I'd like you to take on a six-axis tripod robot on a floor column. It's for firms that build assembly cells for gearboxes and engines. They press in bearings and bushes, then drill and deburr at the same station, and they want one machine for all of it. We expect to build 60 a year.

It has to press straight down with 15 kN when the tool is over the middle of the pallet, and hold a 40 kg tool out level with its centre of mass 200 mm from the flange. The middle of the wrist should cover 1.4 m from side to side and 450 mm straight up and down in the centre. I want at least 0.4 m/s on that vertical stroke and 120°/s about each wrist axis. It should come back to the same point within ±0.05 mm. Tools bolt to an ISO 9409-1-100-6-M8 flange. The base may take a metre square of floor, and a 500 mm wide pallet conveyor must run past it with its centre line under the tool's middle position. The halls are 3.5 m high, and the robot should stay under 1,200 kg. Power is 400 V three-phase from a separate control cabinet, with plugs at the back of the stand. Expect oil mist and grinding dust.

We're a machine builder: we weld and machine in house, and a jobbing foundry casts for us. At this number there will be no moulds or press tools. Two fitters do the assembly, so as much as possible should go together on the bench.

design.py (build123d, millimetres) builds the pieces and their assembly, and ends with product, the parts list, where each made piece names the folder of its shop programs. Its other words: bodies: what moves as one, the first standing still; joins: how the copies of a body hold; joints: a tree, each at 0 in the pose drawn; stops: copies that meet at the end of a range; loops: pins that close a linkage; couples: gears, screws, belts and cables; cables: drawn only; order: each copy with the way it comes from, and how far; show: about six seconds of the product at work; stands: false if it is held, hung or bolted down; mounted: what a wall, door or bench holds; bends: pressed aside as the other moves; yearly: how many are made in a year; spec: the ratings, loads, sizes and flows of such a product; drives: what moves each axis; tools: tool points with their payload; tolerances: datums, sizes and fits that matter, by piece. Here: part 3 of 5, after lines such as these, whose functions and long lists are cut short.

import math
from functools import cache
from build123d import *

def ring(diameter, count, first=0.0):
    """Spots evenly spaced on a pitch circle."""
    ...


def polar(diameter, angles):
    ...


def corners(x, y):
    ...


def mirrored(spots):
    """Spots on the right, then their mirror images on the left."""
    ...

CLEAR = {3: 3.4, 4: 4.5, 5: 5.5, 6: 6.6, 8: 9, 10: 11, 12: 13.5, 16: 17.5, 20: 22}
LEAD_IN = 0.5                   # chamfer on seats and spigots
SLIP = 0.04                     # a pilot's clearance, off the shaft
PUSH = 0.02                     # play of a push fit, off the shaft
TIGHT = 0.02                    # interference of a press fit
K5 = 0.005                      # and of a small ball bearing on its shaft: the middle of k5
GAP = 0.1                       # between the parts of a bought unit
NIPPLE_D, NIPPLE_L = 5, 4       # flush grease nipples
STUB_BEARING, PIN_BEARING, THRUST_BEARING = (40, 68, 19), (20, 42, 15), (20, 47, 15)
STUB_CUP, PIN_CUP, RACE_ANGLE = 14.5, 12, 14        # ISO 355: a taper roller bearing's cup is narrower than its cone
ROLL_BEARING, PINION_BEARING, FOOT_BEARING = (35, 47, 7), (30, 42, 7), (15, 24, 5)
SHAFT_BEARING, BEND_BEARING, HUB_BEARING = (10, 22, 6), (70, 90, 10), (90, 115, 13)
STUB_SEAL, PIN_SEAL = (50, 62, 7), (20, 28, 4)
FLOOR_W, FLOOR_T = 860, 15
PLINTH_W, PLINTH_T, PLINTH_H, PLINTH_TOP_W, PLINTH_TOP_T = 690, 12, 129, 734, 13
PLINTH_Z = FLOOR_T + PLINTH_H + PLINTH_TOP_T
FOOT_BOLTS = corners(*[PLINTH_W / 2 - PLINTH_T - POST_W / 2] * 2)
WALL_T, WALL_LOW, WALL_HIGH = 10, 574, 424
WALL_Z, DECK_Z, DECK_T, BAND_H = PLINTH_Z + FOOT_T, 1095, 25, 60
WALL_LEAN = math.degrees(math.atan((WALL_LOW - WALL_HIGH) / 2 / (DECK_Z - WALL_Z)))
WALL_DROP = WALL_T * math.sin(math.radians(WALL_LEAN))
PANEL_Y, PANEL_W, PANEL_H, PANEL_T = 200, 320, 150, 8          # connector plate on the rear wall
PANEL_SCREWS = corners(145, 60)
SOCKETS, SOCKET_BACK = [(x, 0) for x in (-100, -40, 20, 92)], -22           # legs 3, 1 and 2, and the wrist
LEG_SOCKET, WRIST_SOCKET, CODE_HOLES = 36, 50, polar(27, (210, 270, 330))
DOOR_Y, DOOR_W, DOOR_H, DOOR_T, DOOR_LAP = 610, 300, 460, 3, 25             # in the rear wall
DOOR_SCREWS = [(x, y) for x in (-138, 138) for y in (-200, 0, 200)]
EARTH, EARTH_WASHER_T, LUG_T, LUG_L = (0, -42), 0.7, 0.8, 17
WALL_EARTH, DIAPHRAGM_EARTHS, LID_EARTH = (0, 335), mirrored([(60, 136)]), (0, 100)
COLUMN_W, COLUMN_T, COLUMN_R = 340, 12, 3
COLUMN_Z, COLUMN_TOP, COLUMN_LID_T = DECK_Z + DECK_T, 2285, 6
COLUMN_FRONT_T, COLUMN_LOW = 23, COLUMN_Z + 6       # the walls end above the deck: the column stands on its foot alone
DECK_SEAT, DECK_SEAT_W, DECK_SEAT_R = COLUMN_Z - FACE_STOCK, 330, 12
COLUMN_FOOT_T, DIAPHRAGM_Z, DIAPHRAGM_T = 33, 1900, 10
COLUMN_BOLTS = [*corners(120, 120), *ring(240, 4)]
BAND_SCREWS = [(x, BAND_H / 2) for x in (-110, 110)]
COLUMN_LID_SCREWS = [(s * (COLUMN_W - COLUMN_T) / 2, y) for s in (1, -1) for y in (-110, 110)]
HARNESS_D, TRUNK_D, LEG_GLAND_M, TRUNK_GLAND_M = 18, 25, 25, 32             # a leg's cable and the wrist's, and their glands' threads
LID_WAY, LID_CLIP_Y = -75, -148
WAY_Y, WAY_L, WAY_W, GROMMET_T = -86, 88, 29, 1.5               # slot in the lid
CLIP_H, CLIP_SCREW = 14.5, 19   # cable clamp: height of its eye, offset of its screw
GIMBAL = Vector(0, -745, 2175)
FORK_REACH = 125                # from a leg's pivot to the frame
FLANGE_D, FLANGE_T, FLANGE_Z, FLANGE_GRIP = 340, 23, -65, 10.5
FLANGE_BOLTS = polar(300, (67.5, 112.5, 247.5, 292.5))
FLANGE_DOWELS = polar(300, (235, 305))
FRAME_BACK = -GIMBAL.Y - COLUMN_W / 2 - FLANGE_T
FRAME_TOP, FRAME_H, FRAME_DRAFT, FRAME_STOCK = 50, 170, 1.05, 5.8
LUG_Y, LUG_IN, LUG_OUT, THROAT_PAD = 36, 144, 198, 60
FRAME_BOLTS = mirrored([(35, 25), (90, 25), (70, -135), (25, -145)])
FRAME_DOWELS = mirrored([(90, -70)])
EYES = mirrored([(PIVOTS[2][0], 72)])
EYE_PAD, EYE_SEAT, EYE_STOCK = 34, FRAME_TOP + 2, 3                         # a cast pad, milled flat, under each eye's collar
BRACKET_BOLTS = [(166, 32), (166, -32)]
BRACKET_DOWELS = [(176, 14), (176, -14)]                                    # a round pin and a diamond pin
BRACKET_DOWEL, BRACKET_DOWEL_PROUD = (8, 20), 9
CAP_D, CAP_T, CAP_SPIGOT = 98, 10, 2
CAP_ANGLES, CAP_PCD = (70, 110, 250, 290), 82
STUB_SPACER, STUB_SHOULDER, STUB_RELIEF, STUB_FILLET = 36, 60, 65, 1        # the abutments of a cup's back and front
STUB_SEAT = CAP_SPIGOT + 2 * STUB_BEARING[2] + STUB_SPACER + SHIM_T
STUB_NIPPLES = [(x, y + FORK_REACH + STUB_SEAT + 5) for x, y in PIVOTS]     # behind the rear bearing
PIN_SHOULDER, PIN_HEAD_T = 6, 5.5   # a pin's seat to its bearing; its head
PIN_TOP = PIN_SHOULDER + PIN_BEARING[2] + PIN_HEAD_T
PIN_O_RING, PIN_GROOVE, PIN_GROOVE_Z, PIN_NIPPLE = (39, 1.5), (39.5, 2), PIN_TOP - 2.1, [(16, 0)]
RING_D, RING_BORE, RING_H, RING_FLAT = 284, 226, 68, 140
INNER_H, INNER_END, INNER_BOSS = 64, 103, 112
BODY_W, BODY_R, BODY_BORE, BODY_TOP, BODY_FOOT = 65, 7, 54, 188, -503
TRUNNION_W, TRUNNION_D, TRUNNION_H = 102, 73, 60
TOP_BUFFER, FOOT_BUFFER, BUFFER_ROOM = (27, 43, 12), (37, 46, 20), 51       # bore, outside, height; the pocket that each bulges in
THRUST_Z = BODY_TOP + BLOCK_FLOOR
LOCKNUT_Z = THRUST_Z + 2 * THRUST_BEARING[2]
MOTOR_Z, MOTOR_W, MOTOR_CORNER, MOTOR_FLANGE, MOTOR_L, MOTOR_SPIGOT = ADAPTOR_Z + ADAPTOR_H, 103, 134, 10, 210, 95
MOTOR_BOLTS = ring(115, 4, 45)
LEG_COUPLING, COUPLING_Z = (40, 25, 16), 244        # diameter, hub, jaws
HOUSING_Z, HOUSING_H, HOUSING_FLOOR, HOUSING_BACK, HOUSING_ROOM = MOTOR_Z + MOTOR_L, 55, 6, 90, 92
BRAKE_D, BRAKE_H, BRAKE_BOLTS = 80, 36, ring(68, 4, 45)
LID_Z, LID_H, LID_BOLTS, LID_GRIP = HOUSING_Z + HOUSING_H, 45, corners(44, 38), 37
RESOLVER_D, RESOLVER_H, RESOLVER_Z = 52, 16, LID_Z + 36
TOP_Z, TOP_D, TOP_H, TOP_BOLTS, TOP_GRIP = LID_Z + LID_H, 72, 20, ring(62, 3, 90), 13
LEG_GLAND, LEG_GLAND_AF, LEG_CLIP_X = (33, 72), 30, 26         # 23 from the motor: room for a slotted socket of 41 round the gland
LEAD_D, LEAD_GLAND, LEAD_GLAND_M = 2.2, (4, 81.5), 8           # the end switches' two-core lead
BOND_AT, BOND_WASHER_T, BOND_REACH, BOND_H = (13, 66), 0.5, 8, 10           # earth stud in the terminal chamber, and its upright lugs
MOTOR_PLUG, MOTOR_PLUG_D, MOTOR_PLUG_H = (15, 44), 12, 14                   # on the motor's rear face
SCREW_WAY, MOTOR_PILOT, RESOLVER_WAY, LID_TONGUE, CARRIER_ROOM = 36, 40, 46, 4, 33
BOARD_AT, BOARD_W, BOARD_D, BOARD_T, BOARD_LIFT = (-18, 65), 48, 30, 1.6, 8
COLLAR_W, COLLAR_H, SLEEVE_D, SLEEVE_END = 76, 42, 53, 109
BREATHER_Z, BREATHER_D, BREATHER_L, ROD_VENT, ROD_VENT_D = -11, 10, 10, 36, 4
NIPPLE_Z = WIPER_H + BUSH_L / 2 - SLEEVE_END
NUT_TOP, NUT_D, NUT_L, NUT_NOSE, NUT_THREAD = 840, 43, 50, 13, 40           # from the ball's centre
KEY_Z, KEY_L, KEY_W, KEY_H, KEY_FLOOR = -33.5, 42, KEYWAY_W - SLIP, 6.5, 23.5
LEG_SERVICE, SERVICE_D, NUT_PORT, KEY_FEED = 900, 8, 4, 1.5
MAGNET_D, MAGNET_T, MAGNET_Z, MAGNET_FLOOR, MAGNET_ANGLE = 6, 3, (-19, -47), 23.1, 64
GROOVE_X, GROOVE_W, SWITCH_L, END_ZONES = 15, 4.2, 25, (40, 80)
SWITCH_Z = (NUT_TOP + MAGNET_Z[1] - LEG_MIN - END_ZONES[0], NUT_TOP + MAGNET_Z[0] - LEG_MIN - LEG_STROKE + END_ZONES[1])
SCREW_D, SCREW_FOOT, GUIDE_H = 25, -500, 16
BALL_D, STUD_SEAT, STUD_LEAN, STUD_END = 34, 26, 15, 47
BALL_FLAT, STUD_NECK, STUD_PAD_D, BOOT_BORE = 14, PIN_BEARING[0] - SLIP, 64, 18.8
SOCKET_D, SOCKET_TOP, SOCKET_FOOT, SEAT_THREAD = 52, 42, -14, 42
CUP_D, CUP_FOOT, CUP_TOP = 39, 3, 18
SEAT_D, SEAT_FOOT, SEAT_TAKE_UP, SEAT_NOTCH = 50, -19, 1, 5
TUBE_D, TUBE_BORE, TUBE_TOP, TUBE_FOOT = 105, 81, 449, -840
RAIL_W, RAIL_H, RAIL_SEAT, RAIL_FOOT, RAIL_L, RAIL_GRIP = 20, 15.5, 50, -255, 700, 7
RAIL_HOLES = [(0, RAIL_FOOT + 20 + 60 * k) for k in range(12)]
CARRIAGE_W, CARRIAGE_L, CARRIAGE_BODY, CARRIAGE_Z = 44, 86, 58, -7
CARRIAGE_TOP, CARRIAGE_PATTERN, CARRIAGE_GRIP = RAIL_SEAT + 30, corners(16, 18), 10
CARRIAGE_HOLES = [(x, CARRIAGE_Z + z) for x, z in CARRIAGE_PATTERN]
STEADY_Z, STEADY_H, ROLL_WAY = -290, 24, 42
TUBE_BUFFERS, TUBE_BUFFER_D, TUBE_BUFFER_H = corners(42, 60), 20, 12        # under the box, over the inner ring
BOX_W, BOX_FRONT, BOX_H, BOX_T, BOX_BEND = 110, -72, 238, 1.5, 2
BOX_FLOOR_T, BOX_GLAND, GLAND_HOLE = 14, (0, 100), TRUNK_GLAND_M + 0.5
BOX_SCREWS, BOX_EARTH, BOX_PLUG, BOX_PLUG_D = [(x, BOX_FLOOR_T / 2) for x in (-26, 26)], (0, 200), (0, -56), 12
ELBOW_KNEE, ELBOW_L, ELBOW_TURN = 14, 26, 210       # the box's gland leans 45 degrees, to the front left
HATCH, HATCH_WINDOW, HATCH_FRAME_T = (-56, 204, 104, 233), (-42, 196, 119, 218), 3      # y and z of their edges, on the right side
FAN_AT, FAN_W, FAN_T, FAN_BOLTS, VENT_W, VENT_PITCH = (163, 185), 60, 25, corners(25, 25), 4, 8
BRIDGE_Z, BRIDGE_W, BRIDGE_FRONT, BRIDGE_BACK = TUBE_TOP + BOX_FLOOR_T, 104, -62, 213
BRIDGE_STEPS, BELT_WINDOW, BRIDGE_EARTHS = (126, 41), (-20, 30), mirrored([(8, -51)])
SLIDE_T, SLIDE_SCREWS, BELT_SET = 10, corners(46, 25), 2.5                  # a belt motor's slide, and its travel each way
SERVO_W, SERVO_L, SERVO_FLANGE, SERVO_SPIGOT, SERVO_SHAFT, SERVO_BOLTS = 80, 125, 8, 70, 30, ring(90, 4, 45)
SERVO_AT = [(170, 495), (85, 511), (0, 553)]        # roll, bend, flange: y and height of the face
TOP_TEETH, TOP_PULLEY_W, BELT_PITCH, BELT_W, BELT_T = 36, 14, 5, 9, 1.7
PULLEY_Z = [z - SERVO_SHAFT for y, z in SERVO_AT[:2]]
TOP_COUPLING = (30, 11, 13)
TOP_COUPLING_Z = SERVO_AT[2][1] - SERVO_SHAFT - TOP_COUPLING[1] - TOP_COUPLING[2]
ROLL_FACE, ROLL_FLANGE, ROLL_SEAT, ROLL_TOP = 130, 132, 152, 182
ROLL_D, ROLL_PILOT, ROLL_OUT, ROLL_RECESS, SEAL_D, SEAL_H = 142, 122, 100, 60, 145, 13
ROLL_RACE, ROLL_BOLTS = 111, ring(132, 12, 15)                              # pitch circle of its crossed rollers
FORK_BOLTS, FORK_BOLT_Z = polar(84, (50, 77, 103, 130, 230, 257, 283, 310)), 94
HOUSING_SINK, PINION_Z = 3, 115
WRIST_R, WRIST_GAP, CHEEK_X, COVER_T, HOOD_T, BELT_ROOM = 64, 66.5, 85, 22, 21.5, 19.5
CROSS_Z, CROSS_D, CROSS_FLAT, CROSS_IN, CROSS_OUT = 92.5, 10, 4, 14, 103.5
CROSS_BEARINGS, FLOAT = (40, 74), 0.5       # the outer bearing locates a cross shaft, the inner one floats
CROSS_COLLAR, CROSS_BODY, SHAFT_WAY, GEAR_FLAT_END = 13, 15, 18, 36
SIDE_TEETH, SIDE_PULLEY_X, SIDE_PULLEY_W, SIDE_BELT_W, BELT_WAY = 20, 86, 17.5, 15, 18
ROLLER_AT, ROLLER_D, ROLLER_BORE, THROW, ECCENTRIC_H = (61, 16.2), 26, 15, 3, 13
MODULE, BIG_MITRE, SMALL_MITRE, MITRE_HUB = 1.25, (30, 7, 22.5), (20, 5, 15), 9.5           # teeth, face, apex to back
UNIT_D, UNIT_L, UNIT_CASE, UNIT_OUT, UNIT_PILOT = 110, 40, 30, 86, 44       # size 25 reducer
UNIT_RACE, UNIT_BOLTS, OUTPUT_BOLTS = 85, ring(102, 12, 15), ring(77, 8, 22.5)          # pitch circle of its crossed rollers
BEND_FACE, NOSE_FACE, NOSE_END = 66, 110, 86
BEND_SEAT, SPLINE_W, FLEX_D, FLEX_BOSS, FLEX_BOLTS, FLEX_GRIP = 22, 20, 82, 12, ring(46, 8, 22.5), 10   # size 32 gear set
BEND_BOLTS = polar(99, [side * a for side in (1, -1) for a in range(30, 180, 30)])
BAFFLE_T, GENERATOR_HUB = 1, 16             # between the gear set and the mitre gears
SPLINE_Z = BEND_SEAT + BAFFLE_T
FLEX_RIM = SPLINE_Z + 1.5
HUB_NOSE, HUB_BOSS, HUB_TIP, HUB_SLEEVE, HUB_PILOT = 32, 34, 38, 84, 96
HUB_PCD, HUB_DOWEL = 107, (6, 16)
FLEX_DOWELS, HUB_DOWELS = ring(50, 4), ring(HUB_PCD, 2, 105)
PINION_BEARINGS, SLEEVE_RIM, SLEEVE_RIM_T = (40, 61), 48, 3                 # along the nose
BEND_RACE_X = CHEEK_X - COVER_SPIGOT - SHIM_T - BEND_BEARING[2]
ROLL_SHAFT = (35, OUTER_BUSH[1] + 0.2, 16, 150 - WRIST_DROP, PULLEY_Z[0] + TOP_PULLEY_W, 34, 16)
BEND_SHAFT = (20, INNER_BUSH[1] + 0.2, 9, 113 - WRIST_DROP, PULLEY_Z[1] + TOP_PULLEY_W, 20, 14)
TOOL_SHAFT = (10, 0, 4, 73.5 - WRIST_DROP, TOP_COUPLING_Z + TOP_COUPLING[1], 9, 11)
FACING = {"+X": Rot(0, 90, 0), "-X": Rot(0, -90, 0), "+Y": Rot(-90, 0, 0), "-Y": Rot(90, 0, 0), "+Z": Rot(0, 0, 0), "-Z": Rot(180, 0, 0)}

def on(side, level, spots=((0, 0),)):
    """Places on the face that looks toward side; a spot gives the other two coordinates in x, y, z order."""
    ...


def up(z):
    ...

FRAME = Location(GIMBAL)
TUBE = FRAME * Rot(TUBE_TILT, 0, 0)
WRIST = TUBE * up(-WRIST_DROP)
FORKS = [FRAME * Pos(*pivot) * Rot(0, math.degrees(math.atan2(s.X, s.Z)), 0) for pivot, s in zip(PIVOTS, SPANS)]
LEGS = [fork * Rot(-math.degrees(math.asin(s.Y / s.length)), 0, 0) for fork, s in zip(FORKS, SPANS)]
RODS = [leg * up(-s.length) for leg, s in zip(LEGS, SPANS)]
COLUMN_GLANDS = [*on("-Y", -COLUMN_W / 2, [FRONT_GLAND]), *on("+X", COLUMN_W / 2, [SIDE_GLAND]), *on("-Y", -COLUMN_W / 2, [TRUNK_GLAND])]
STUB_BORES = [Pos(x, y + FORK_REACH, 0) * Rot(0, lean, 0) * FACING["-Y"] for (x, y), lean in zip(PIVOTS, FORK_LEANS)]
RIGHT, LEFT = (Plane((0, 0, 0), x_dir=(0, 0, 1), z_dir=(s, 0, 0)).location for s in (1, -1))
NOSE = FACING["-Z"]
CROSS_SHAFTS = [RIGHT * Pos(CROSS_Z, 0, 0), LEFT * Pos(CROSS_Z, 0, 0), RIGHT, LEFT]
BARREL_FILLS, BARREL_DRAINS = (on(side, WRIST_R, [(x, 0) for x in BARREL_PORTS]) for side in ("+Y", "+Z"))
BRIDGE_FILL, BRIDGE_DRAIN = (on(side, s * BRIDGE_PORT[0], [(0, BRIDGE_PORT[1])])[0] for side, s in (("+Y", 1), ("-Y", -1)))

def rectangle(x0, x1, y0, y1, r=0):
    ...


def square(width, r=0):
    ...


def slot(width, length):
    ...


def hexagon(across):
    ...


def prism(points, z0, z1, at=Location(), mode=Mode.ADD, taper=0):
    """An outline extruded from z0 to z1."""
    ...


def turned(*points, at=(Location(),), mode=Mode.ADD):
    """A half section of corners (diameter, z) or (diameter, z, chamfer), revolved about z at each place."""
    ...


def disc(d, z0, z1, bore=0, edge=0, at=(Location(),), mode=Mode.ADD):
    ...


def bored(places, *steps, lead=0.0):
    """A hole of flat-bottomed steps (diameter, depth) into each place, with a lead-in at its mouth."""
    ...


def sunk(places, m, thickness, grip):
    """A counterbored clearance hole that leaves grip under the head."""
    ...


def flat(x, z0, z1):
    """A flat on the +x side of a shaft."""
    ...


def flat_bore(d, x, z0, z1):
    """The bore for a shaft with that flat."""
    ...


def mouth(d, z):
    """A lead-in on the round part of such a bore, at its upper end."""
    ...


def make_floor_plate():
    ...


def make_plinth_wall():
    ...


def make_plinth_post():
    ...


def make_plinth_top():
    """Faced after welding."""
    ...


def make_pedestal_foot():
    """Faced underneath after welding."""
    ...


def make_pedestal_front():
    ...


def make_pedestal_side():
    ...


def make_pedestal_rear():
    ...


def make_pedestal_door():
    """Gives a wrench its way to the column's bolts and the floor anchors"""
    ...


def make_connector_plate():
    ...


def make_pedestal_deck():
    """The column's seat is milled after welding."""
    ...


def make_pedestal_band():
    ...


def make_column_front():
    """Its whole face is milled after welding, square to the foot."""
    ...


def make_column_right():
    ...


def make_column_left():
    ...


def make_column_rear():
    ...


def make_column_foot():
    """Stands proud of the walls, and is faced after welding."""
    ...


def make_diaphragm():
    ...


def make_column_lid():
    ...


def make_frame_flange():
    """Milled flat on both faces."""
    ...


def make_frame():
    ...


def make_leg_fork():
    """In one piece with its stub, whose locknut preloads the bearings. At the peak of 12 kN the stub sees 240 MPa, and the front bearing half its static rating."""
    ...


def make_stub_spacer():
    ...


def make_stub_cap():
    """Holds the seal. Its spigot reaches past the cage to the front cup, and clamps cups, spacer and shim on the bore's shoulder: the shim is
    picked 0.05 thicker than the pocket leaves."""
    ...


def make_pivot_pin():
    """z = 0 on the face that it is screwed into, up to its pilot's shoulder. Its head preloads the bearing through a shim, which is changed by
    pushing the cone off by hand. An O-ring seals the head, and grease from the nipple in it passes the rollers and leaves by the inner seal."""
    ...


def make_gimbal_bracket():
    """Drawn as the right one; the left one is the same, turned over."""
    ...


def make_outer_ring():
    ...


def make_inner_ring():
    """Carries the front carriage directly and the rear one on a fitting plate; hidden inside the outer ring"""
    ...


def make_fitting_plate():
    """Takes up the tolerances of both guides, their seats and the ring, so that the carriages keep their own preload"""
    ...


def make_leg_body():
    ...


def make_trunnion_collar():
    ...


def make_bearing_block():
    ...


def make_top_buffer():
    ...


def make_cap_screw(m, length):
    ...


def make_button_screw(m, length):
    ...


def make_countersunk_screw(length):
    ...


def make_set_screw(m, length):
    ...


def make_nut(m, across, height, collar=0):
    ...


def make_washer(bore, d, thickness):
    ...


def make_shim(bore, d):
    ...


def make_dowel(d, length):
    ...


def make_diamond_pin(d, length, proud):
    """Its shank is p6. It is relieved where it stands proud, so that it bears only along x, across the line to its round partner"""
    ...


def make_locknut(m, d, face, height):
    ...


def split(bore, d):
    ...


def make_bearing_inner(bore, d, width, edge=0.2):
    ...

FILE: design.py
def make_bearing_outer(bore, d, width):
    """The outer ring with its rolling elements and shields."""
    inner, land = split(bore, d) + GAP, d - 0.3 * (d - bore)
    with BuildPart() as p:
        turned((inner, 0.5), (land, 0.5), (land, 0), (d, 0, 0.3), (d, width, 0.3), (land, width), (land, width - 0.5), (inner, width - 0.5))
    return p.part


def raceway(bore, d, cup):
    """A taper roller bearing's raceway at the back and at the front of its cup."""
    back = d - 0.4 * (d - bore)
    return back, back + 2 * cup * math.tan(math.radians(RACE_ANGLE))


def make_taper_cone(bore, d, width, cup, edge=0.6):
    """With its rollers and cage; z = 0 at its back."""
    (small, large), rib = (size - GAP for size in raceway(bore, d, cup)), bore + 0.42 * (d - bore)
    with BuildPart() as p:
        turned((bore, 0, edge), (rib, 0, 0.2), (rib, 1.5), (large, 1.5), (large, width - cup), (small, width), (bore, width, 0.3))
    return p.part


def make_taper_cup(bore, d, width, cup):
    """z = 0 at the back of its cone."""
    small, large = raceway(bore, d, cup)
    with BuildPart() as p:
        turned((large, width - cup), (d, width - cup, 0.3), (d, width, 0.6), (small, width))
    return p.part


def make_sleeve_bearing(bore, d, width):
    """A drawn cup with its needles, or a sintered bush."""
    with BuildPart() as p:
        disc(d, 0, width, bore=bore + 0.06, edge=0.3)
    return p.part


def make_lip_seal(bore, d, width):
    wall = (d - bore) / 5
    with BuildPart() as p:
        turned((bore, 0), (d, 0), (d, width, 0.4), (d - wall, width), (d - wall, 2), (bore + wall, 2), (bore + wall, 0.7 * width), (bore, 0.7 * width))
    return p.part


def make_lifting_eye():
    with BuildPart() as p:
        turned((0, -20), (12, -20, 0.6), (12, 0), (30, 0), (30, 6, 1), (18, 10), (11, 19), (0, 19))
        with Locations(up(39) * Rot(90, 0, 0)):
            Torus(21.5, 6)
    return p.part


def make_gland(m, across, cable_d):
    """Its seal is drawn tightened on the cable."""
    with BuildPart() as p:
        prism(hexagon(across), 0, 6)
        turned((0, -10), (m, -10, 0.5), (m, 0), (across - 0.5, 0), (across - 0.5, 18, 2), (0, 18))
        disc(cable_d + GAP, -10, 18, mode=Mode.SUBTRACT)
    return p.part


def make_lead_gland():
    with BuildPart() as p:
        prism(hexagon(11), 0, 3)
        turned((0, -HOUSING_FLOOR), (LEAD_GLAND_M, -HOUSING_FLOOR, 0.5), (LEAD_GLAND_M, 0), (10.5, 0), (10.5, 13, 1.5), (0, 13))
        disc(LEAD_D + GAP, -HOUSING_FLOOR, 13, mode=Mode.SUBTRACT)
    return p.part


def make_end_switch():
    """Lies flush in its groove; z along the leg."""
    with BuildPart() as p:
        prism(rectangle(GAP / 2 - GROOVE_W / 2, GROOVE_W / 2 - GAP / 2, -GROOVE_W, -GAP, 0.5), -SWITCH_L / 2, SWITCH_L / 2)
    return p.part


def make_magnet():
    with BuildPart() as p:
        disc(MAGNET_D, 0, MAGNET_T)
    return p.part


def make_elbow_gland(m, across, cable_d):
    """The cable's sheath ends behind its seal, and the cores go round the knee."""
    d, knee = across - 0.5, up(ELBOW_KNEE) * Rot(0, 45, 0)
    with BuildPart() as p:
        prism(hexagon(across), 0, 5)
        turned((0, -10), (m, -10, 0.5), (m, 0), (d - 1, 0), (d - 1, ELBOW_KNEE + 6, 3), (0, ELBOW_KNEE + 6))
        turned((0, 2), (d - 2, 2), (d - 2, 12), (d, 12), (d, ELBOW_L, 2), (0, ELBOW_L), at=[knee])
        disc(cable_d + GAP, -10, ELBOW_KNEE + 3, mode=Mode.SUBTRACT)
        disc(cable_d + 2 * GAP, 0, ELBOW_L, at=[knee], mode=Mode.SUBTRACT)
    return p.part


def make_box_plug():
    """Closes a spare entry, for a tool's lines."""
    d, barb = BOX_PLUG_D, -BOX_T - 1.5
    with BuildPart() as p:
        turned((d - 2, barb), (d, barb), (d + 1.2, -BOX_T), (d, -BOX_T), (d, 0), (d + 5, 0), (d + 5, 1), (d, 2.5), (d / 2, 3.2), (0, 3.2), (0, 1.8), (d - 2, 1))
    return p.part


def make_socket(m, power, signal, code_holes=()):
    """Contacts for power and for signals, a key, and a cable clamp behind."""
    with BuildPart() as p:
        turned((0, SOCKET_BACK), (m - 10, SOCKET_BACK), (m - 10, -14), (m, -14, 0.5), (m, 0), (m + 12, 0), (m + 12, 4, 1), (m + 2, 4), (m + 2, 22, 1),
               (m - 4, 22), (m - 4, 8), (0, 8))
        prism(rectangle(-1.5, 1.5, m / 2 - 4, m / 2 - 1), 8, 20)
        disc(2, 8, 18, at=on("+Z", 0, power))
        disc(1, 8, 16, at=on("+Z", 0, signal))
        if code_holes:
            bored(on("+Z", 8, code_holes), (2.5, 6))
    return p.part


def make_o_ring(bore, cord):
    with BuildPart() as p:
        Torus((bore + cord) / 2, cord / 2)
    return p.part


def make_ball_boot():
    """z = 0 at the ball's centre. Its collar is stretched by 6 % on the stud's neck, and its lip follows the seat ring."""
    with BuildPart() as p:
        turned((BOOT_BORE, -STUD_SEAT), (23, -STUD_SEAT), (23, 2 - STUD_SEAT), (40, SEAT_FOOT - 0.8), (40, SEAT_FOOT), (38.6, SEAT_FOOT),
               (22, 2.8 - STUD_SEAT), (BOOT_BORE, 2.8 - STUD_SEAT))
    return p.part


def make_service_plug():
    with BuildPart() as p:
        turned((0, -5), (SERVICE_D + 0.04, -5, 0.5), (SERVICE_D + 0.04, 0), (12, 0), (12, 1.2, 0.4), (0, 1.2))
    return p.part


def make_tube_buffer():
    with BuildPart() as p:
        turned((0, -10), (6, -10, 0.6), (6, 0), (TUBE_BUFFER_D, 0), (TUBE_BUFFER_D, TUBE_BUFFER_H, 1), (0, TUBE_BUFFER_H))
    return p.part

def make_fan():
    """z = 0 at its outlet."""
    with BuildPart() as p:
        prism(square(FAN_W, 4), 0, FAN_T)
        disc(FAN_W - 3, 0, FAN_T, bore=26, mode=Mode.SUBTRACT)
        for a in (45, 135):
            prism(rectangle(-FAN_W / 2, FAN_W / 2, -1.5, 1.5), 0, 3, at=Rot(0, 0, a))
        bored(on("-Z", 0, FAN_BOLTS), (4, 10))
    return p.part


def make_eccentric():
    """z = 0 on the cheek. A key in its socket turns it about its screw."""
    with BuildPart() as p:
        disc(ROLLER_BORE, 0, ECCENTRIC_H, edge=0.3)
        bored(on("+Z", ECCENTRIC_H, [(THROW, 0)]), (CLEAR[5], ECCENTRIC_H))
        prism(hexagon(3), ECCENTRIC_H - 4, ECCENTRIC_H, at=Pos(-4.3, 0), mode=Mode.SUBTRACT)
    return p.part


def make_roller():
    """With its two ball bearings."""
    with BuildPart() as p:
        disc(ROLLER_D, SIDE_PULLEY_X - CHEEK_X, CROSS_OUT - CHEEK_X, bore=ROLLER_BORE + GAP, edge=0.3)
        disc(ROLLER_D - 5, ECCENTRIC_H, CROSS_OUT, mode=Mode.SUBTRACT)
    return p.part


def make_ring_lug():
    with BuildPart() as p:
        disc(12, 0, LUG_T, bore=6.4)
        prism(rectangle(5, LUG_L, -2.2, 2.2), 0, LUG_T)
        disc(4.6, 9, LUG_L, at=on("+X", 0, [(0, 2.5)]))
    return p.part


def make_upright_lug():
    """Its barrel stands on +y."""
    with BuildPart() as p:
        disc(8, 0, LUG_T, bore=4.3)
        prism(rectangle(-1.8, 1.8, 3, BOND_REACH), 0, LUG_T)
        disc(4, 0, BOND_H, at=[Pos(0, BOND_REACH)])
    return p.part


def make_conduit_clip():
    """z = 0 on what it is screwed to. Its screw closes its rubber lining on the cable, which runs along y."""
    with BuildPart() as p:
        prism([(-14, 0), (14, 0), (14, CLIP_H + 14, 13), (-14, CLIP_H + 14, 13)], -7, 7, at=Plane.XZ.location)
        prism(rectangle(-CLIP_SCREW - 5, -13, -7, 7), 0, 5)
        bored(on("+Y", 7, [(0, CLIP_H)]), (HARNESS_D + GAP, 14), lead=1)
        bored(on("+Z", 5, [(-CLIP_SCREW, 0)]), (CLEAR[4], 5))
    return p.part


def make_lid_grommet():
    """z = 0 on the lid: a flange above it, a barb below."""
    with BuildPart() as p:
        for grow, z0, z1 in ((6, 0, GROMMET_T), (0, -COLUMN_LID_T, 0), (1.4, -COLUMN_LID_T - GROMMET_T, -COLUMN_LID_T)):
            prism(slot(WAY_W + grow, WAY_L + grow), z0, z1)
        prism(slot(WAY_W - 2 * GROMMET_T, WAY_L - 2 * GROMMET_T), -COLUMN_LID_T - GROMMET_T, GROMMET_T, mode=Mode.SUBTRACT)
    return p.part


def make_breather():
    with BuildPart() as p:
        turned((0, -BREATHER_L), (BREATHER_D, -BREATHER_L, 0.6), (BREATHER_D, 0), (0, 0))
        prism(hexagon(5), -4, 0, mode=Mode.SUBTRACT)
    return p.part


def make_grease_nipple():
    """A funnel for a pointed nozzle, over a ball valve."""
    with BuildPart() as p:
        turned((1.2, -NIPPLE_L), (NIPPLE_D, -NIPPLE_L, 0.4), (NIPPLE_D, 0), (3.6, 0), (1.2, -1.2))
    return p.part


def make_standoff():
    with BuildPart() as p:
        prism(hexagon(5.5), 0, BOARD_LIFT)
        disc(3, -5, 0)
        bored(on("+Z", BOARD_LIFT), (3, 6))
    return p.part


def rail_section(play):
    half, top = RAIL_W / 2 + play, RAIL_SEAT + RAIL_H + play
    return mirrored([(half, RAIL_SEAT), (half, top - 8), (half - 2, top - 6), (half - 2, top - 4), (half, top - 2), (half, top, -0.8)])


def make_rail():
    with BuildPart() as p:
        prism(rail_section(0), RAIL_FOOT, RAIL_FOOT + RAIL_L)
        sunk(on("+Y", RAIL_SEAT + RAIL_H, RAIL_HOLES), 5, RAIL_H, RAIL_GRIP)
    return p.part


def make_carriage():
    with BuildPart() as p:
        for inset, length in ((0, CARRIAGE_BODY), (0.5, CARRIAGE_L)):
            half = CARRIAGE_W / 2 - inset
            prism(rectangle(-half, half, RAIL_SEAT + 5, CARRIAGE_TOP - 2 * inset, 2 * inset), CARRIAGE_Z - length / 2, CARRIAGE_Z + length / 2)
        prism(rail_section(0.06), -CARRIAGE_L, CARRIAGE_L, mode=Mode.SUBTRACT)
        bored(on("+Y", CARRIAGE_TOP, CARRIAGE_HOLES), (5, 8))
    return p.part


def make_ball_screw():
    """25 x 10, its ends machined to order, with the coupling's key."""
    tip, key, seat = SCREW_FOOT - GUIDE_H, COUPLING_Z + LEG_COUPLING[1], THRUST_BEARING[0]
    with BuildPart() as p:
        turned((0, tip - 16), (10, tip - 16, 0.6), (10, tip + 0.5), (12 - SLIP, tip + 0.5), (12 - SLIP, SCREW_FOOT),
               (SCREW_D, SCREW_FOOT, 0.5), (SCREW_D, THRUST_Z), (seat + K5, THRUST_Z), (seat + K5, LOCKNUT_Z - 2), (seat, LOCKNUT_Z - 1),
               (seat, COUPLING_Z, 0.5), (15, COUPLING_Z), (15, key, 0.5), (0, key))
        prism(rectangle(4.5, 9.5, -2.5, 2.5), COUPLING_Z + 3, key - 3)
    return p.part


def make_ball_nut():
    with BuildPart() as p:
        turned((SCREW_D + GAP, 0), (NUT_D, 0, 0.5), (NUT_D, -NUT_L), (NUT_THREAD, -NUT_L), (NUT_THREAD, -NUT_L - NUT_NOSE, 1),
               (SCREW_D + GAP, -NUT_L - NUT_NOSE))
        bored(on("+X", NUT_D / 2, [(0, KEY_Z)]), (3, NUT_D / 2))    # grease hole
    return p.part


def coupling_hub(d, length, jaws, seat):
    """Three jaws on top, and a set screw's thread on +x, down to seat."""
    with BuildPart() as p:
        disc(d, 0, length + jaws - 1.5, edge=0.3)
        disc(0.56 * d, length, length + jaws, mode=Mode.SUBTRACT)
        for a in (30, 150, 270):
            prism([(0, 0), *polar(2 * d, (a + 20, a + 100))], length, length + jaws, mode=Mode.SUBTRACT)
        bored(on("+X", d / 2, [(0, length / 2)]), (4, d / 2 - seat))
    return p.part


def make_keyed_hub(bore, key, top):
    with BuildPart() as p:
        add(coupling_hub(*LEG_COUPLING, top))
        disc(bore, 0, LEG_COUPLING[1], mode=Mode.SUBTRACT)
        prism(rectangle(0, top + 0.3, -key / 2, key / 2), 0, LEG_COUPLING[1], mode=Mode.SUBTRACT)
    return p.part


def make_flat_hub(bore, flat_x):
    with BuildPart() as p:
        add(coupling_hub(*TOP_COUPLING, flat_x))
        flat_bore(bore, flat_x, 0, TOP_COUPLING[1])
    return p.part


def make_spider(d, length, jaws):
    with BuildPart() as p:
        disc(d - 0.5, length, length + jaws, bore=0.3 * d)
        for a in range(30, 390, 60):
            prism([*polar(0.56 * d, (a + 20, a - 20)), *polar(2 * d, (a - 20, a + 20))], length, length + jaws, mode=Mode.SUBTRACT)
        disc(0.56 * d, length, length + jaws, bore=0.3 * d, mode=Mode.ADD)
    return p.part


def make_leg_stator():
    """Case, windings and bearings of a leg's servomotor; z = 0 at its face."""
    half = MOTOR_W / 2
    with BuildPart() as p:
        prism(square(MOTOR_W), 0, MOTOR_FLANGE)
        disc(MOTOR_CORNER, 0, MOTOR_FLANGE, mode=Mode.INTERSECT)
        prism([(x, y, -31) for x, y in corners(half, half)], MOTOR_FLANGE, MOTOR_L)
        for a in range(0, 360, 90):
            for y in (-14, -7, 0, 7, 14):                           # cooling ribs
                prism(rectangle(half - 2, half, y - 1.2, y + 1.2), MOTOR_FLANGE + 14, MOTOR_L - 14, at=Rot(0, 0, a), mode=Mode.SUBTRACT)
        prism(rectangle(-half - 0.6, 2 - half, -19, 19), 35, 140)   # rating plate
        disc(MOTOR_SPIGOT - SLIP, -3, 0)
        disc(MOTOR_PILOT - SLIP, MOTOR_L, MOTOR_L + 4)
        disc(MOTOR_PLUG_D, MOTOR_L, MOTOR_L + MOTOR_PLUG_H, at=[Pos(*MOTOR_PLUG)])          # keyed power socket with its plug
        disc(20 + GAP, -3, MOTOR_L + 4, mode=Mode.SUBTRACT)
        disc(58, 30 - GAP, MOTOR_L - 30 + GAP, mode=Mode.SUBTRACT)
        bored(on("+Z", MOTOR_FLANGE, MOTOR_BOLTS), (CLEAR[8], MOTOR_FLANGE))
        bored(on("+Z", MOTOR_L, BRAKE_BOLTS), (5, 12))
    return p.part


def make_leg_rotor():
    """Magnets on a shaft with a key in front; the rear end carries the brake's hub and the resolver."""
    hub, seat = MOTOR_L + HOUSING_FLOOR + 4, RESOLVER_Z - MOTOR_Z
    with BuildPart() as p:
        turned((0, -40), (19, -40, 0.5), (19, -3), (20, -3), (20, 30), (57, 30), (57, MOTOR_L - 30), (20, MOTOR_L - 30), (20, hub), (14, hub), (14, seat),
               (10, seat), (10, seat + RESOLVER_H - 1), (8, seat + RESOLVER_H - 1), (8, seat + RESOLVER_H + 8, 0.5), (0, seat + RESOLVER_H + 8))
        prism(rectangle(7, 12, -3, 3), -37, -18)
        flat(6, hub, seat)
    return p.part


def make_brake():
    with BuildPart() as p:
        disc(BRAKE_D, 0, BRAKE_H, bore=28 + GAP, edge=0.5)
        disc(59, 6 - GAP, 12 + GAP, mode=Mode.SUBTRACT)
        bored(on("+Z", BRAKE_H, BRAKE_BOLTS), (CLEAR[5], BRAKE_H))
    return p.part


def make_brake_disc():
    with BuildPart() as p:
        disc(28, 4, 22)
        disc(58, 6, 12)
        flat_bore(14, 6, 4, 22)
    return p.part


def make_servo_stator():
    """A wrist motor's case, with its brake and resolver; z = 0 at its face."""
    top = SERVO_L - 25
    with BuildPart() as p:
        prism(square(SERVO_W, 3), 0, top)
        for x, y in SERVO_BOLTS:
            prism(rectangle(-6, 14, -6, 14, 5), SERVO_FLANGE, top, at=Pos(x, y) * Rot(0, 0, math.degrees(math.atan2(y, x)) - 45), mode=Mode.SUBTRACT)
        disc(SERVO_SPIGOT - SLIP, -3, 0)
        disc(50, top, SERVO_L, edge=1)
        prism(rectangle(-12, 12, 24, 39, 2), top, top + 16)         # plug
        bored(on("-Z", -3), (15 + GAP, 18 - GAP), (42, 83 + GAP), (15 + GAP, 100))
        bored(on("+Z", SERVO_FLANGE, SERVO_BOLTS), (CLEAR[6], SERVO_FLANGE))
    return p.part


def make_servo_rotor():
    with BuildPart() as p:
        turned((0, -SERVO_SHAFT), (14, -SERVO_SHAFT, 0.5), (14, -3), (15, -3), (15, 15), (41, 15), (41, 80), (15, 80), (15, 95), (0, 95))
        flat(6, -SERVO_SHAFT, -8)
    return p.part


def pulley_d(teeth):
    return teeth * BELT_PITCH / math.pi - 1.14


def make_pulley(teeth, width, bore, flat_x, flange_z=0, boss=0):
    """One flange: the two pulleys of a belt have theirs on opposite sides."""
    d = pulley_d(teeth)
    with BuildPart() as p:
        disc(d, 0, width, edge=0.5)
        bored(on("+Z", width, ring(d - 1.2, teeth, 180 / teeth)), (3.1, width))
        disc(d + 4, flange_z, flange_z + 1)
        if boss:
            disc(38.5, -boss, 0)
        flat_bore(bore, flat_x, -boss, width)
        bored(on("+X", d / 2, [(0, width / 2)]), (4, d / 2 - flat_x))
    return p.part


def make_belt(teeth, span):
    """Lies on two equal pulleys, the second at x = span."""
    r = pulley_d(teeth) / 2
    with BuildPart() as p:
        prism(rectangle(-r - BELT_T, span + r + BELT_T, -r - BELT_T, r + BELT_T, r + BELT_T), -BELT_W / 2, BELT_W / 2)
        prism(rectangle(-r, span + r, -r, r, r), -BELT_W / 2, BELT_W / 2, mode=Mode.SUBTRACT)
    return p.part


def loop(wheels):
    """The outline round wheels (x, y, r), taken anticlockwise; one with a negative radius presses on it from outside."""
    pairs = list(zip(wheels, wheels[1:] + wheels[:1]))
    runs = [math.atan2(b[1] - a[1], b[0] - a[0]) - math.asin((b[2] - a[2]) / math.dist(a[:2], b[:2])) for a, b in pairs]
    touch = lambda wheel, run: Vector(wheel[0] + wheel[2] * math.sin(run), wheel[1] - wheel[2] * math.cos(run))
    edges = []
    for k, (a, b) in enumerate(pairs):
        edges += [Edge.make_tangent_arc(touch(a, runs[k - 1]), (math.cos(runs[k - 1]), math.sin(runs[k - 1])), touch(a, runs[k])),
                  Edge.make_line(touch(a, runs[k]), touch(b, runs[k]))]
    return Face(Wire(edges))


def make_side_belt():
    """Round two pulleys and under its roller."""
    r = pulley_d(SIDE_TEETH) / 2
    with BuildPart() as p:
        for grow, mode in ((BELT_T, Mode.ADD), (0, Mode.SUBTRACT)):
            outline = loop([(0, 0, r + grow), (CROSS_Z, 0, r + grow), (*ROLLER_AT, grow - BELT_T - ROLLER_D / 2)])
            extrude(outline, SIDE_BELT_W / 2, both=True, mode=mode)
    return p.part


def mitre(teeth, face, back, back_d, phase):
    """The toothed head of a straight mitre gear, apex at the origin, back toward +z. phase 0 has a tooth on +x, 0.5 a gap."""
    cone, lean = MODULE * teeth / math.sqrt(2), math.sqrt(0.5)
    toe, tip, root = 1 - face / cone, MODULE, -1.25 * MODULE
    spot = lambda h, s=1: (2 * s * (cone + h) * lean, s * (cone - h) * lean)
    involute = lambda r: math.tan(a := math.acos(min(1, cone * math.cos(math.radians(20)) / r))) - a
    half_gap = lambda h: (cone + h) * ((math.pi * MODULE / 4 + 0.05) / cone + involute(cone + h) - involute(cone))
    flank = [(h, half_gap(h)) for h in (root, -0.4 * MODULE, 0.3 * MODULE, 1.2 * tip)]
    gap = lambda s: Wire.make_polygon([Vector(spot(h)[0] / 2, w, spot(h)[1]) * s for h, w in flank + [(h, -w) for h, w in flank[::-1]]])
    with BuildPart() as p:
        turned((0, spot(1.3 * root, toe)[1]), spot(1.3 * root, toe), spot(tip, toe), spot(tip), spot(1.3 * root), (back_d, back), (0, back))
        with Locations(*[Rot(0, 0, 360 * (k + 0.5 - phase) / teeth) for k in range(teeth)]):
            add(Solid.make_loft([gap(0.9 * toe), gap(1.1)], ruled=True), mode=Mode.SUBTRACT)
    return p.part


def make_mitre_gear(size, hub):
    teeth, face, back = size
    with BuildPart() as p:
        add(mitre(teeth, face, back, hub, 0))
        disc(hub, back, back + MITRE_HUB)
        flat_bore(CROSS_D, CROSS_FLAT, 0, back + MITRE_HUB)
        bored(on("+X", hub / 2, [(0, back + MITRE_HUB / 2)]), (4, hub / 2 - CROSS_FLAT))
    return p.part


def make_bend_pinion():
    back = BIG_MITRE[2]
    groove = back + 2 * PINION_BEARING[2]
    with BuildPart() as p:
        add(mitre(*BIG_MITRE, 33, 0.5))
        disc(PINION_BEARING[0] - PUSH, back, groove + 4)
        disc(PINION_BEARING[0] + 1, groove, groove + 1.1, bore=28.6, mode=Mode.SUBTRACT)
        flat_bore(BEND_SHAFT[0], BEND_SHAFT[2], 0, groove + 4)
        mouth(BEND_SHAFT[0], groove + 4)
    return p.part


def make_flange_pinion():
    back = SMALL_MITRE[2]
    with BuildPart() as p:
        add(mitre(*SMALL_MITRE, 17.5, 0.5))
        disc(FOOT_BEARING[0] + K5, back, back + FOOT_BEARING[2])
        flat_bore(TOOL_SHAFT[0], TOOL_SHAFT[2], 0, back + FOOT_BEARING[2])
        toe = p.part.bounding_box().min.Z
        turned((TOOL_SHAFT[0], toe), (TOOL_SHAFT[0] + 5, toe), (TOOL_SHAFT[0], toe + 2.5), mode=Mode.SUBTRACT)       # lead-in
    return p.part


def make_roll_case():
    with BuildPart() as p:
        turned((ROLL_RACE + GAP, ROLL_FLANGE), (ROLL_D, ROLL_FLANGE, 0.5), (ROLL_D, ROLL_SEAT), (ROLL_PILOT - SLIP, ROLL_SEAT),
               (ROLL_PILOT - SLIP, ROLL_TOP, 0.5), (46 + GAP, ROLL_TOP), (46 + GAP, 176 + GAP), (86 + GAP, 176 + GAP),
               (86 + GAP, 148 + GAP), (ROLL_RACE + GAP, 148 + GAP))
        bored(on("+Z", ROLL_SEAT, ROLL_BOLTS), (CLEAR[5], ROLL_SEAT - ROLL_FLANGE))
    return p.part


def make_roll_output():
    with BuildPart() as p:
        turned((ROLL_RECESS, ROLL_FACE), (ROLL_OUT, ROLL_FACE, 0.5), (ROLL_OUT, ROLL_FLANGE), (ROLL_RACE, ROLL_FLANGE), (ROLL_RACE, 148), (86, 148),
               (86, 176), (80 + GAP, 176), (80 + GAP, 164 - GAP), (46 + GAP, 164 - GAP), (46 + GAP, ROLL_FACE + 5), (ROLL_RECESS, ROLL_FACE + 5))
        bored(on("-Z", ROLL_FACE, FORK_BOLTS), (6, 17))
    return p.part


def make_roll_input():
    with BuildPart() as p:
        turned((0, 140), (46, 140), (46, 164), (80, 164), (80, 176), (46, 176), (46, ROLL_TOP), (0, ROLL_TOP))
        flat_bore(ROLL_SHAFT[0], ROLL_SHAFT[2], ROLL_FACE, ROLL_TOP)
        mouth(ROLL_SHAFT[0], ROLL_TOP)
    return p.part


def make_bend_spline():
    """The circular spline of a size 32 gear set; z along the bend axis, from the middle of the wrist."""
    with BuildPart() as p:
        disc(UNIT_D - SLIP, SPLINE_Z, SPLINE_Z + SPLINE_W, bore=FLEX_D + GAP, edge=0.5)
        bored(on("+Z", SPLINE_Z + SPLINE_W, BEND_BOLTS), (CLEAR[5], SPLINE_W))
    return p.part


def make_bend_flexspline():
    """With the tapped clamp ring inside its boss. It comes with pilot holes for the dowels, and is drawn as reamed with the bend hub."""
    rim, floor, boss = FLEX_RIM, BEND_FACE - 4, BEND_FACE - FLEX_BOSS
    with BuildPart() as p:
        turned((FLEX_D - 3, rim), (FLEX_D, rim), (FLEX_D, rim + SPLINE_W), (FLEX_D - 1, rim + SPLINE_W), (FLEX_D - 1, floor + 1), (60, floor + 1),
               (60, BEND_FACE), (HUB_NOSE, BEND_FACE, LEAD_IN), (HUB_NOSE, boss), (60, boss), (60, floor), (FLEX_D - 3, floor))
        bored(on("+Z", BEND_FACE, FLEX_BOLTS), (6, FLEX_BOSS))
        bored(on("+Z", BEND_FACE, FLEX_DOWELS), (HUB_DOWEL[0], FLEX_BOSS - 2))
    return p.part


def make_bend_generator():
    """Its hub reaches through the baffle, and is backed up through the bend body's left opening while its shaft is pressed in."""
    bore = CROSS_D - TIGHT
    with BuildPart() as p:
        disc(FLEX_D - 3 - GAP, FLEX_RIM, HUB_TIP - 1)
        disc(GENERATOR_HUB, BEND_SEAT - 1, FLEX_RIM)
        disc(CROSS_COLLAR + 0.5, HUB_TIP - 1, CROSS_BEARINGS[0])
        flat_bore(bore, CROSS_FLAT, BEND_SEAT - 1, GEAR_FLAT_END)
        bored(on("+Z", CROSS_BEARINGS[0]), (CROSS_D + 0.1, CROSS_BEARINGS[0] - GEAR_FLAT_END), lead=0.3)
    return p.part


def make_unit_case():
    """Size 25 reducer; z = 0 at its output face."""
    front = UNIT_CASE - UNIT_L
    with BuildPart() as p:
        turned((28 + GAP, -UNIT_L), (UNIT_D - SLIP, -UNIT_L, 0.5), (UNIT_D - SLIP, front, 0.5), (UNIT_RACE + GAP, front),
               (UNIT_RACE + GAP, -26 - GAP), (74 + GAP, -26 - GAP), (74 + GAP, -36 - GAP), (28 + GAP, -36 - GAP))
        bored(on("+Z", front, UNIT_BOLTS), (CLEAR[4], UNIT_CASE))
    return p.part


def make_unit_output():
    back = UNIT_CASE - UNIT_L + GAP
    with BuildPart() as p:
        turned((UNIT_PILOT, 0), (UNIT_OUT, 0, 0.3), (UNIT_OUT, back), (UNIT_RACE, back), (UNIT_RACE, -26), (74, -26), (74, -36),
               (62 + GAP, -36), (62 + GAP, -26 + GAP), (28 + GAP, -26 + GAP), (28 + GAP, -4), (UNIT_PILOT, -4))
        bored(on("+Z", 0, OUTPUT_BOLTS), (5, 9.4))
    return p.part


def make_unit_input():
    with BuildPart() as p:
        turned((0, -UNIT_L), (28, -UNIT_L), (28, -36), (62, -36), (62, -26), (28, -26), (28, -5), (0, -5))
        flat_bore(CROSS_D, CROSS_FLAT, -UNIT_L, -19)
        turned((CROSS_D, -UNIT_L), (CROSS_D + 1.6, -UNIT_L), (CROSS_D, 0.8 - UNIT_L), mode=Mode.SUBTRACT)
    return p.part


# ================================================================ where the copies stand
def each(frames, places):
    return [frame * place for frame in frames for place in places]


SIDES = [Rot(0, 0, 90 * k) for k in range(4)]           # front, right, rear, left
UPRIGHT = FACING["-Y"]
WALLS = each(SIDES, [Pos(0, -WALL_LOW / 2, WALL_Z + WALL_DROP) * Rot(90 - WALL_LEAN, 0, 0)])
COLUMN_FACES = each(SIDES, [Pos(0, -COLUMN_W / 2, COLUMN_LOW) * UPRIGHT])
PANEL, DOOR = WALLS[2] * Pos(0, PANEL_Y, 0), WALLS[2] * Pos(0, DOOR_Y, 0)
SOCKET_SEATS = each([PANEL], on("+Z", PANEL_T, SOCKETS))
BOX = TUBE * up(TUBE_TOP)
# A lug points along x: on the connector plate, the rear wall, the diaphragm (2), the column's lid, the motor bridge (2) and the box's cover
EARTH_STUDS = [*each([PANEL], on("-Z", 0, [EARTH])), *each([WALLS[2]], on("-Z", -WALL_T, [WALL_EARTH])),
               *[place * SIDES[3] for place in on("+Z", DIAPHRAGM_Z + DIAPHRAGM_T, DIAPHRAGM_EARTHS)], *on("-Z", COLUMN_TOP - COLUMN_LID_T, [LID_EARTH]),
               *[TUBE * place * side for place, side in zip(on("+Z", SERVO_AT[2][1], BRIDGE_EARTHS), SIDES[::2])],
               *each([BOX], on("+Y", BOX_FRONT + BOX_T, [BOX_EARTH]))]
LUG_TOPS = each(EARTH_STUDS, [up(EARTH_WASHER_T + LUG_T)])
FLANGE = Pos(0, -COLUMN_W / 2, GIMBAL.Z + FLANGE_Z) * UPRIGHT
LEG_CLIP = Pos(LEG_CLIP_X, MOTOR_W / 2, MOTOR_Z - MOTOR_FLANGE + 3.5) * FACING["+Y"]
CLIPS = on("+Z", COLUMN_TOP, [(LID_WAY, LID_CLIP_Y)]) + each(LEGS, [LEG_CLIP])
GLANDS = COLUMN_GLANDS[:2] + each(LEGS, on("-Z", HOUSING_Z, [LEG_GLAND]))
ELBOW = BOX * Pos(*BOX_GLAND, BOX_H) * Rot(0, 0, ELBOW_TURN)
BOX_SIDES = [BOX * Plane.YZ.offset(x).location for x in (-BOX_W / 2, BOX_W / 2 - BOX_T)]
HATCH_SEAT = BOX_SIDES[1] * up(HATCH_FRAME_T)
STUB_RACES = each(FORKS, [*on("+Y", FORK_REACH + CAP_SPIGOT), *on("-Y", FORK_REACH + STUB_SEAT)])       # back to back
PINS = [*each(LEGS, [*on("+X", TRUNNION_W / 2), *on("-X", -TRUNNION_W / 2)]),
        *each([TUBE], [*on("+X", RING_FLAT), *on("-X", -RING_FLAT), *on("+Y", INNER_BOSS), *on("-Y", -INNER_BOSS)])]
# They stand flush in the end collars, the ball sockets, the pivot pins and the frame
NIPPLES = [*each(LEGS, on("+Y", SLEEVE_D / 2 - 0.2, [(0, BODY_FOOT + NIPPLE_Z)])), *each(RODS, on("-X", 0.2 - SOCKET_D / 2, [(0, CUP_FOOT)])),
           *each(PINS, on("+Z", PIN_TOP, PIN_NIPPLE)), *each([FRAME], on("+Z", FRAME_TOP, STUB_NIPPLES))]
WRIST_NIPPLES, DRAINS = (each([WRIST], [*each(barrel, [up(-0.2)]), bridge]) for barrel, bridge in ((BARREL_FILLS, BRIDGE_FILL), (BARREL_DRAINS, BRIDGE_DRAIN)))
PIN_RACES = each(PINS, on("-Z", PIN_SHOULDER + PIN_BEARING[2]))
BONDS = each(LEGS, on("+Z", HOUSING_Z + HOUSING_FLOOR, [BOND_AT]))
LID_SEATS, CAP_SEATS = each(LEGS, on("+Z", LID_Z + LID_GRIP, LID_BOLTS)), each(LEGS, on("+Z", TOP_Z + TOP_GRIP, TOP_BOLTS))
THRUST_RACES = each(LEGS, [up(THRUST_Z), up(THRUST_Z + THRUST_BEARING[2])])
NUTS = each(RODS, [up(NUT_TOP)])
LOWER_HUBS = each(LEGS, [up(COUPLING_Z)])
UPPER_HUBS = each(LEGS, [up(COUPLING_Z + 2 * LEG_COUPLING[1] + LEG_COUPLING[2]) * FACING["-Z"]])
BOARDS = each(LEGS, [Pos(*BOARD_AT, HOUSING_Z + HOUSING_FLOOR + BOARD_LIFT)])
RAILS = [TUBE, TUBE * SIDES[2]]
SERVOS = [TUBE * Pos(0, y, z) for y, z in SERVO_AT]
SLIDES = each(SERVOS[:2], [up(-SLIDE_T)])
MOTOR_PULLEYS = each(SERVOS[:2], [up(-SERVO_SHAFT)])
SHAFT_PULLEYS = [TUBE * up(z) for z in PULLEY_Z]
TOP_HUBS = [TUBE * up(TOP_COUPLING_Z), SERVOS[2] * up(TOP_COUPLING[1] - SERVO_SHAFT) * FACING["-Z"]]
ROLL_RACES = [TUBE * up(BRIDGE_Z - ROLL_BEARING[2]), TUBE * up(STEADY_Z + STEADY_H - ROLL_BEARING[2])]
PINION_RACES = each([WRIST], [up(PINION_Z), up(PINION_Z + PINION_BEARING[2])])
FOOT_RACE = WRIST * up(CROSS_Z - SMALL_MITRE[2] - FOOT_BEARING[2])
CHEEKS = each([WRIST], [RIGHT * up(CHEEK_X), LEFT * up(CHEEK_X)])
SHAFTS = each([WRIST], CROSS_SHAFTS)                    # upper right, upper left, lower right, lower left
LAST_SHAFT = WRIST * NOSE * Rot(0, 0, 180 / BIG_MITRE[0])
PULLEY_RACES = each(SHAFTS, [up(CROSS_BEARINGS[1])])
SHAFT_RACES = each(SHAFTS, [up(CROSS_BEARINGS[0])]) + each([LAST_SHAFT], [up(z) for z in PINION_BEARINGS])
SIDE_PULLEYS = each(SHAFTS[:2], [up(SIDE_PULLEY_X)]) + each(SHAFTS[2:], on("-Z", SIDE_PULLEY_X + SIDE_PULLEY_W))
ROLLERS = each(CHEEKS, [Pos(*ROLLER_AT)])
BEND_RACE, HUB_RACE = SHAFTS[3] * up(BEND_RACE_X), SHAFTS[2] * up(WRIST_R - HUB_BEARING[2])
BIG_GEARS = [SHAFTS[0], SHAFTS[3], LAST_SHAFT]
UNIT = WRIST * NOSE * up(NOSE_FACE)
SET_L = 5


def set_screw(hub, seat, z):
    return hub * on("+X", seat + SET_L, [(0, z)])[0]


if __name__ == "__main__":
    screw, dowel = cache(make_cap_screw), cache(make_dowel)
    inner, outer = cache(make_bearing_inner), cache(make_bearing_outer)
    grub = make_set_screw(4, SET_L)

    def at(places, piece):
        return [place * piece for place in places]

    assembly = Compound(children=[
        # stand
        Location() * make_floor_plate(),  # Floor plate-1
        *at(each(SIDES, [Pos(0, PLINTH_T - PLINTH_W / 2, FLOOR_T) * UPRIGHT]), make_plinth_wall()),  # Plinth wall
        *at(on("+Z", FLOOR_T, FOOT_BOLTS), make_plinth_post()),  # Plinth post
        up(PLINTH_Z - PLINTH_TOP_T) * make_plinth_top(),  # Plinth top-1
        up(PLINTH_Z) * make_pedestal_foot(),  # Pedestal foot-1
        *at(on("+Z", WALL_Z, FOOT_BOLTS), screw(20, 90)),  # Foot bolt
        WALLS[0] * make_pedestal_front(),  # Pedestal front-1
        *at(WALLS[1::2], make_pedestal_side()),  # Pedestal side
        WALLS[2] * make_pedestal_rear(),  # Pedestal rear-1
        up(DECK_Z) * make_pedestal_deck(),  # Pedestal deck-1

        up(COLUMN_Z) * make_pedestal_band(),  # Pedestal band-1
        *at(each(SIDES, on("+Y", COLUMN_W / 2 + 35, [(x, COLUMN_Z + z) for x, z in BAND_SCREWS])), make_set_screw(16, 35)),  # Band screw
        PANEL * make_connector_plate(),  # Connector plate-1
        *at(each([PANEL], on("+Z", PANEL_T, PANEL_SCREWS)), make_button_screw(6, 16)),  # Plate screw
        *at(SOCKET_SEATS[:3], make_socket(LEG_SOCKET, ring(8, 4, 45), ring(19, 12, 15), CODE_HOLES)),  # Socket
        *at([seat * Pos(*spot, 2) for seat, spot in zip(SOCKET_SEATS, CODE_HOLES)], make_dowel(2.5, 16)),  # Coding pin
        *at(each(SOCKET_SEATS[:3], on("-Z", -PANEL_T)), make_nut(LEG_SOCKET, 46, 6)),  # Socket nut
        SOCKET_SEATS[3] * make_socket(WRIST_SOCKET, ring(22, 12) + [(0, 0)], ring(12, 8) + ring(30, 14) + ring(37, 14, 180 / 14)),  # Wrist socket-1
        SOCKET_SEATS[3] * on("-Z", -PANEL_T)[0] * SIDES[1] * make_nut(WRIST_SOCKET, 60, 6),  # Wrist socket nut-1
        DOOR * make_pedestal_door(),  # Pedestal door-1
        *at(each([DOOR], on("+Z", DOOR_T, DOOR_SCREWS)), make_button_screw(6, 12)),  # Door screw
        *at(EARTH_STUDS, make_washer(6.4, 11, EARTH_WASHER_T)),  # Earth washer
        *at(each(EARTH_STUDS, [up(EARTH_WASHER_T)]), make_ring_lug()),  # Earth lug
        *at(LUG_TOPS[:-1], screw(6, 8)),  # Earth screw
        COLUMN_FACES[0] * make_column_front(),  # Column front-1
        COLUMN_FACES[1] * make_column_right(),  # Column right-1
        COLUMN_FACES[2] * make_column_rear(),  # Column rear-1
        COLUMN_FACES[3] * make_column_left(),  # Column left-1
        up(DECK_SEAT) * make_column_foot(),  # Column foot-1
        *at(on("-Z", DECK_Z, COLUMN_BOLTS), screw(16, 50)),  # Column bolt
        up(DIAPHRAGM_Z) * make_diaphragm(),  # Diaphragm-1
        up(COLUMN_TOP - COLUMN_LID_T) * make_column_lid(),  # Column lid-1
        *at(on("+Z", COLUMN_TOP, COLUMN_LID_SCREWS), make_countersunk_screw(16)),  # Column lid screw
        Pos(LID_WAY, WAY_Y, COLUMN_TOP) * make_lid_grommet(),  # Lid grommet-1
        *at(GLANDS, make_gland(LEG_GLAND_M, LEG_GLAND_AF, HARNESS_D)),  # Gland
        COLUMN_GLANDS[2] * make_gland(TRUNK_GLAND_M, 36, TRUNK_D),  # Trunk gland-1
        *at(CLIPS, make_conduit_clip()),  # Conduit clip
        *at(each(CLIPS, [Pos(-CLIP_SCREW, 0, 5)]), screw(4, 10)),  # Clip screw
        # frame
        FLANGE * make_frame_flange(),  # Frame flange-1
        *at(each([FLANGE], on("+Z", FLANGE_T, FLANGE_BOLTS)), screw(16, 50)),  # Flange bolt
        *at(each([FLANGE], on("+Z", -COLUMN_T, FLANGE_DOWELS)), dowel(10, 35)),  # Flange dowel
        FRAME * make_frame(),  # Frame-1
        *at(each([FRAME], on("+Y", FRAME_BACK + FLANGE_GRIP, FRAME_BOLTS)), screw(12, 30)),  # Frame bolt
        *at(each([FRAME], on("+Y", FRAME_BACK - 17, FRAME_DOWELS)), dowel(10, 35)),  # Frame dowel
        *at(each([FRAME], [place * Rot(0, 0, -30) for place in on("+Z", EYE_SEAT, EYES)]), make_lifting_eye()),  # Lifting eye
        # leg forks
        *at(FORKS, make_leg_fork()),  # Leg fork
        *at(STUB_RACES, make_taper_cone(*STUB_BEARING, STUB_CUP, STUB_FILLET)),  # Stub bearing cone
        *at(STUB_RACES, make_taper_cup(*STUB_BEARING, STUB_CUP)),  # Stub bearing cup
        *at(each(STUB_RACES[::2], [up(STUB_BEARING[2])]), make_stub_spacer()),  # Stub spacer
        *at(each(STUB_RACES[1::2], [up(STUB_BEARING[2])]), make_shim(STUB_SHOULDER, STUB_BEARING[1])),  # Stub shim
        *at(each(FORKS, on("+Y", FORK_REACH + STUB_SEAT)), make_locknut(STUB_BEARING[0], 58, 50, 9)),  # Stub locknut
        *at(each([FRAME], STUB_BORES), make_stub_cap()),  # Stub cap
        *at(each(each([FRAME], STUB_BORES), on("+Z", 3.5, polar(CAP_PCD, CAP_ANGLES))), screw(6, 16)),  # Stub cap screw
        *at(each(each([FRAME], STUB_BORES), [up(CAP_T - STUB_SEAL[2])]), make_lip_seal(*STUB_SEAL)),  # Stub seal
        *at(PINS, make_pivot_pin()),  # Pivot pin
        *at(each(PINS, [up(PIN_GROOVE_Z)]), make_o_ring(*PIN_O_RING)),  # Pin O-ring
        *at(each(PINS, on("-Z", PIN_SHOULDER - 1)), make_lip_seal(*PIN_SEAL)),  # Pin seal
        *at(each(PINS, [up(PIN_SHOULDER + PIN_BEARING[2])]), make_shim(PIN_BEARING[0], 28)),  # Pin shim
        *at(PIN_RACES, make_taper_cone(*PIN_BEARING, PIN_CUP)),  # Pin bearing cone
        *at(PIN_RACES, make_taper_cup(*PIN_BEARING, PIN_CUP)),  # Pin bearing cup
        # centre gimbal
        *at([FRAME, FRAME * Rot(0, 180, 0)], make_gimbal_bracket()),  # Gimbal bracket
        *at(each([FRAME], on("-Y", LUG_Y - 55, mirrored(BRACKET_BOLTS))), screw(10, 70)),  # Bracket bolt
        *at(each([FRAME], on("+Y", LUG_Y - BRACKET_DOWEL_PROUD, mirrored(BRACKET_DOWELS[:1]))), dowel(*BRACKET_DOWEL)),  # Bracket dowel
        *at(each([FRAME], on("+Y", LUG_Y - BRACKET_DOWEL_PROUD, mirrored(BRACKET_DOWELS[1:]))), make_diamond_pin(*BRACKET_DOWEL, BRACKET_DOWEL_PROUD)),  # Diamond pin
        TUBE * make_outer_ring(),  # Outer ring-1
        TUBE * make_inner_ring(),  # Inner ring-1
        *at(RAILS, make_carriage()),  # Carriage
        TUBE * on("+Y", CARRIAGE_TOP, [(0, CARRIAGE_Z)])[0] * make_fitting_plate(),  # Fitting plate-1
        *at(each(RAILS, on("+Y", CARRIAGE_TOP + CARRIAGE_GRIP, CARRIAGE_HOLES)), screw(5, 16)),  # Carriage screw
        # legs
        *at(LEGS, make_leg_body()),  # Leg body
        *at(each(LEGS, [Pos(GROOVE_X, BODY_W / 2, z) for z in SWITCH_Z]), make_end_switch()),  # End switch
        *at(LEGS, make_trunnion_collar()),  # Trunnion collar
        *at(each(LEGS, [up(BODY_TOP)]), make_bearing_block()),  # Bearing block
        *at(each(LEGS, [up(BODY_TOP - TOP_BUFFER[2])]), make_top_buffer()),  # Top buffer
        *at(THRUST_RACES, inner(*THRUST_BEARING)),  # Thrust bearing inner
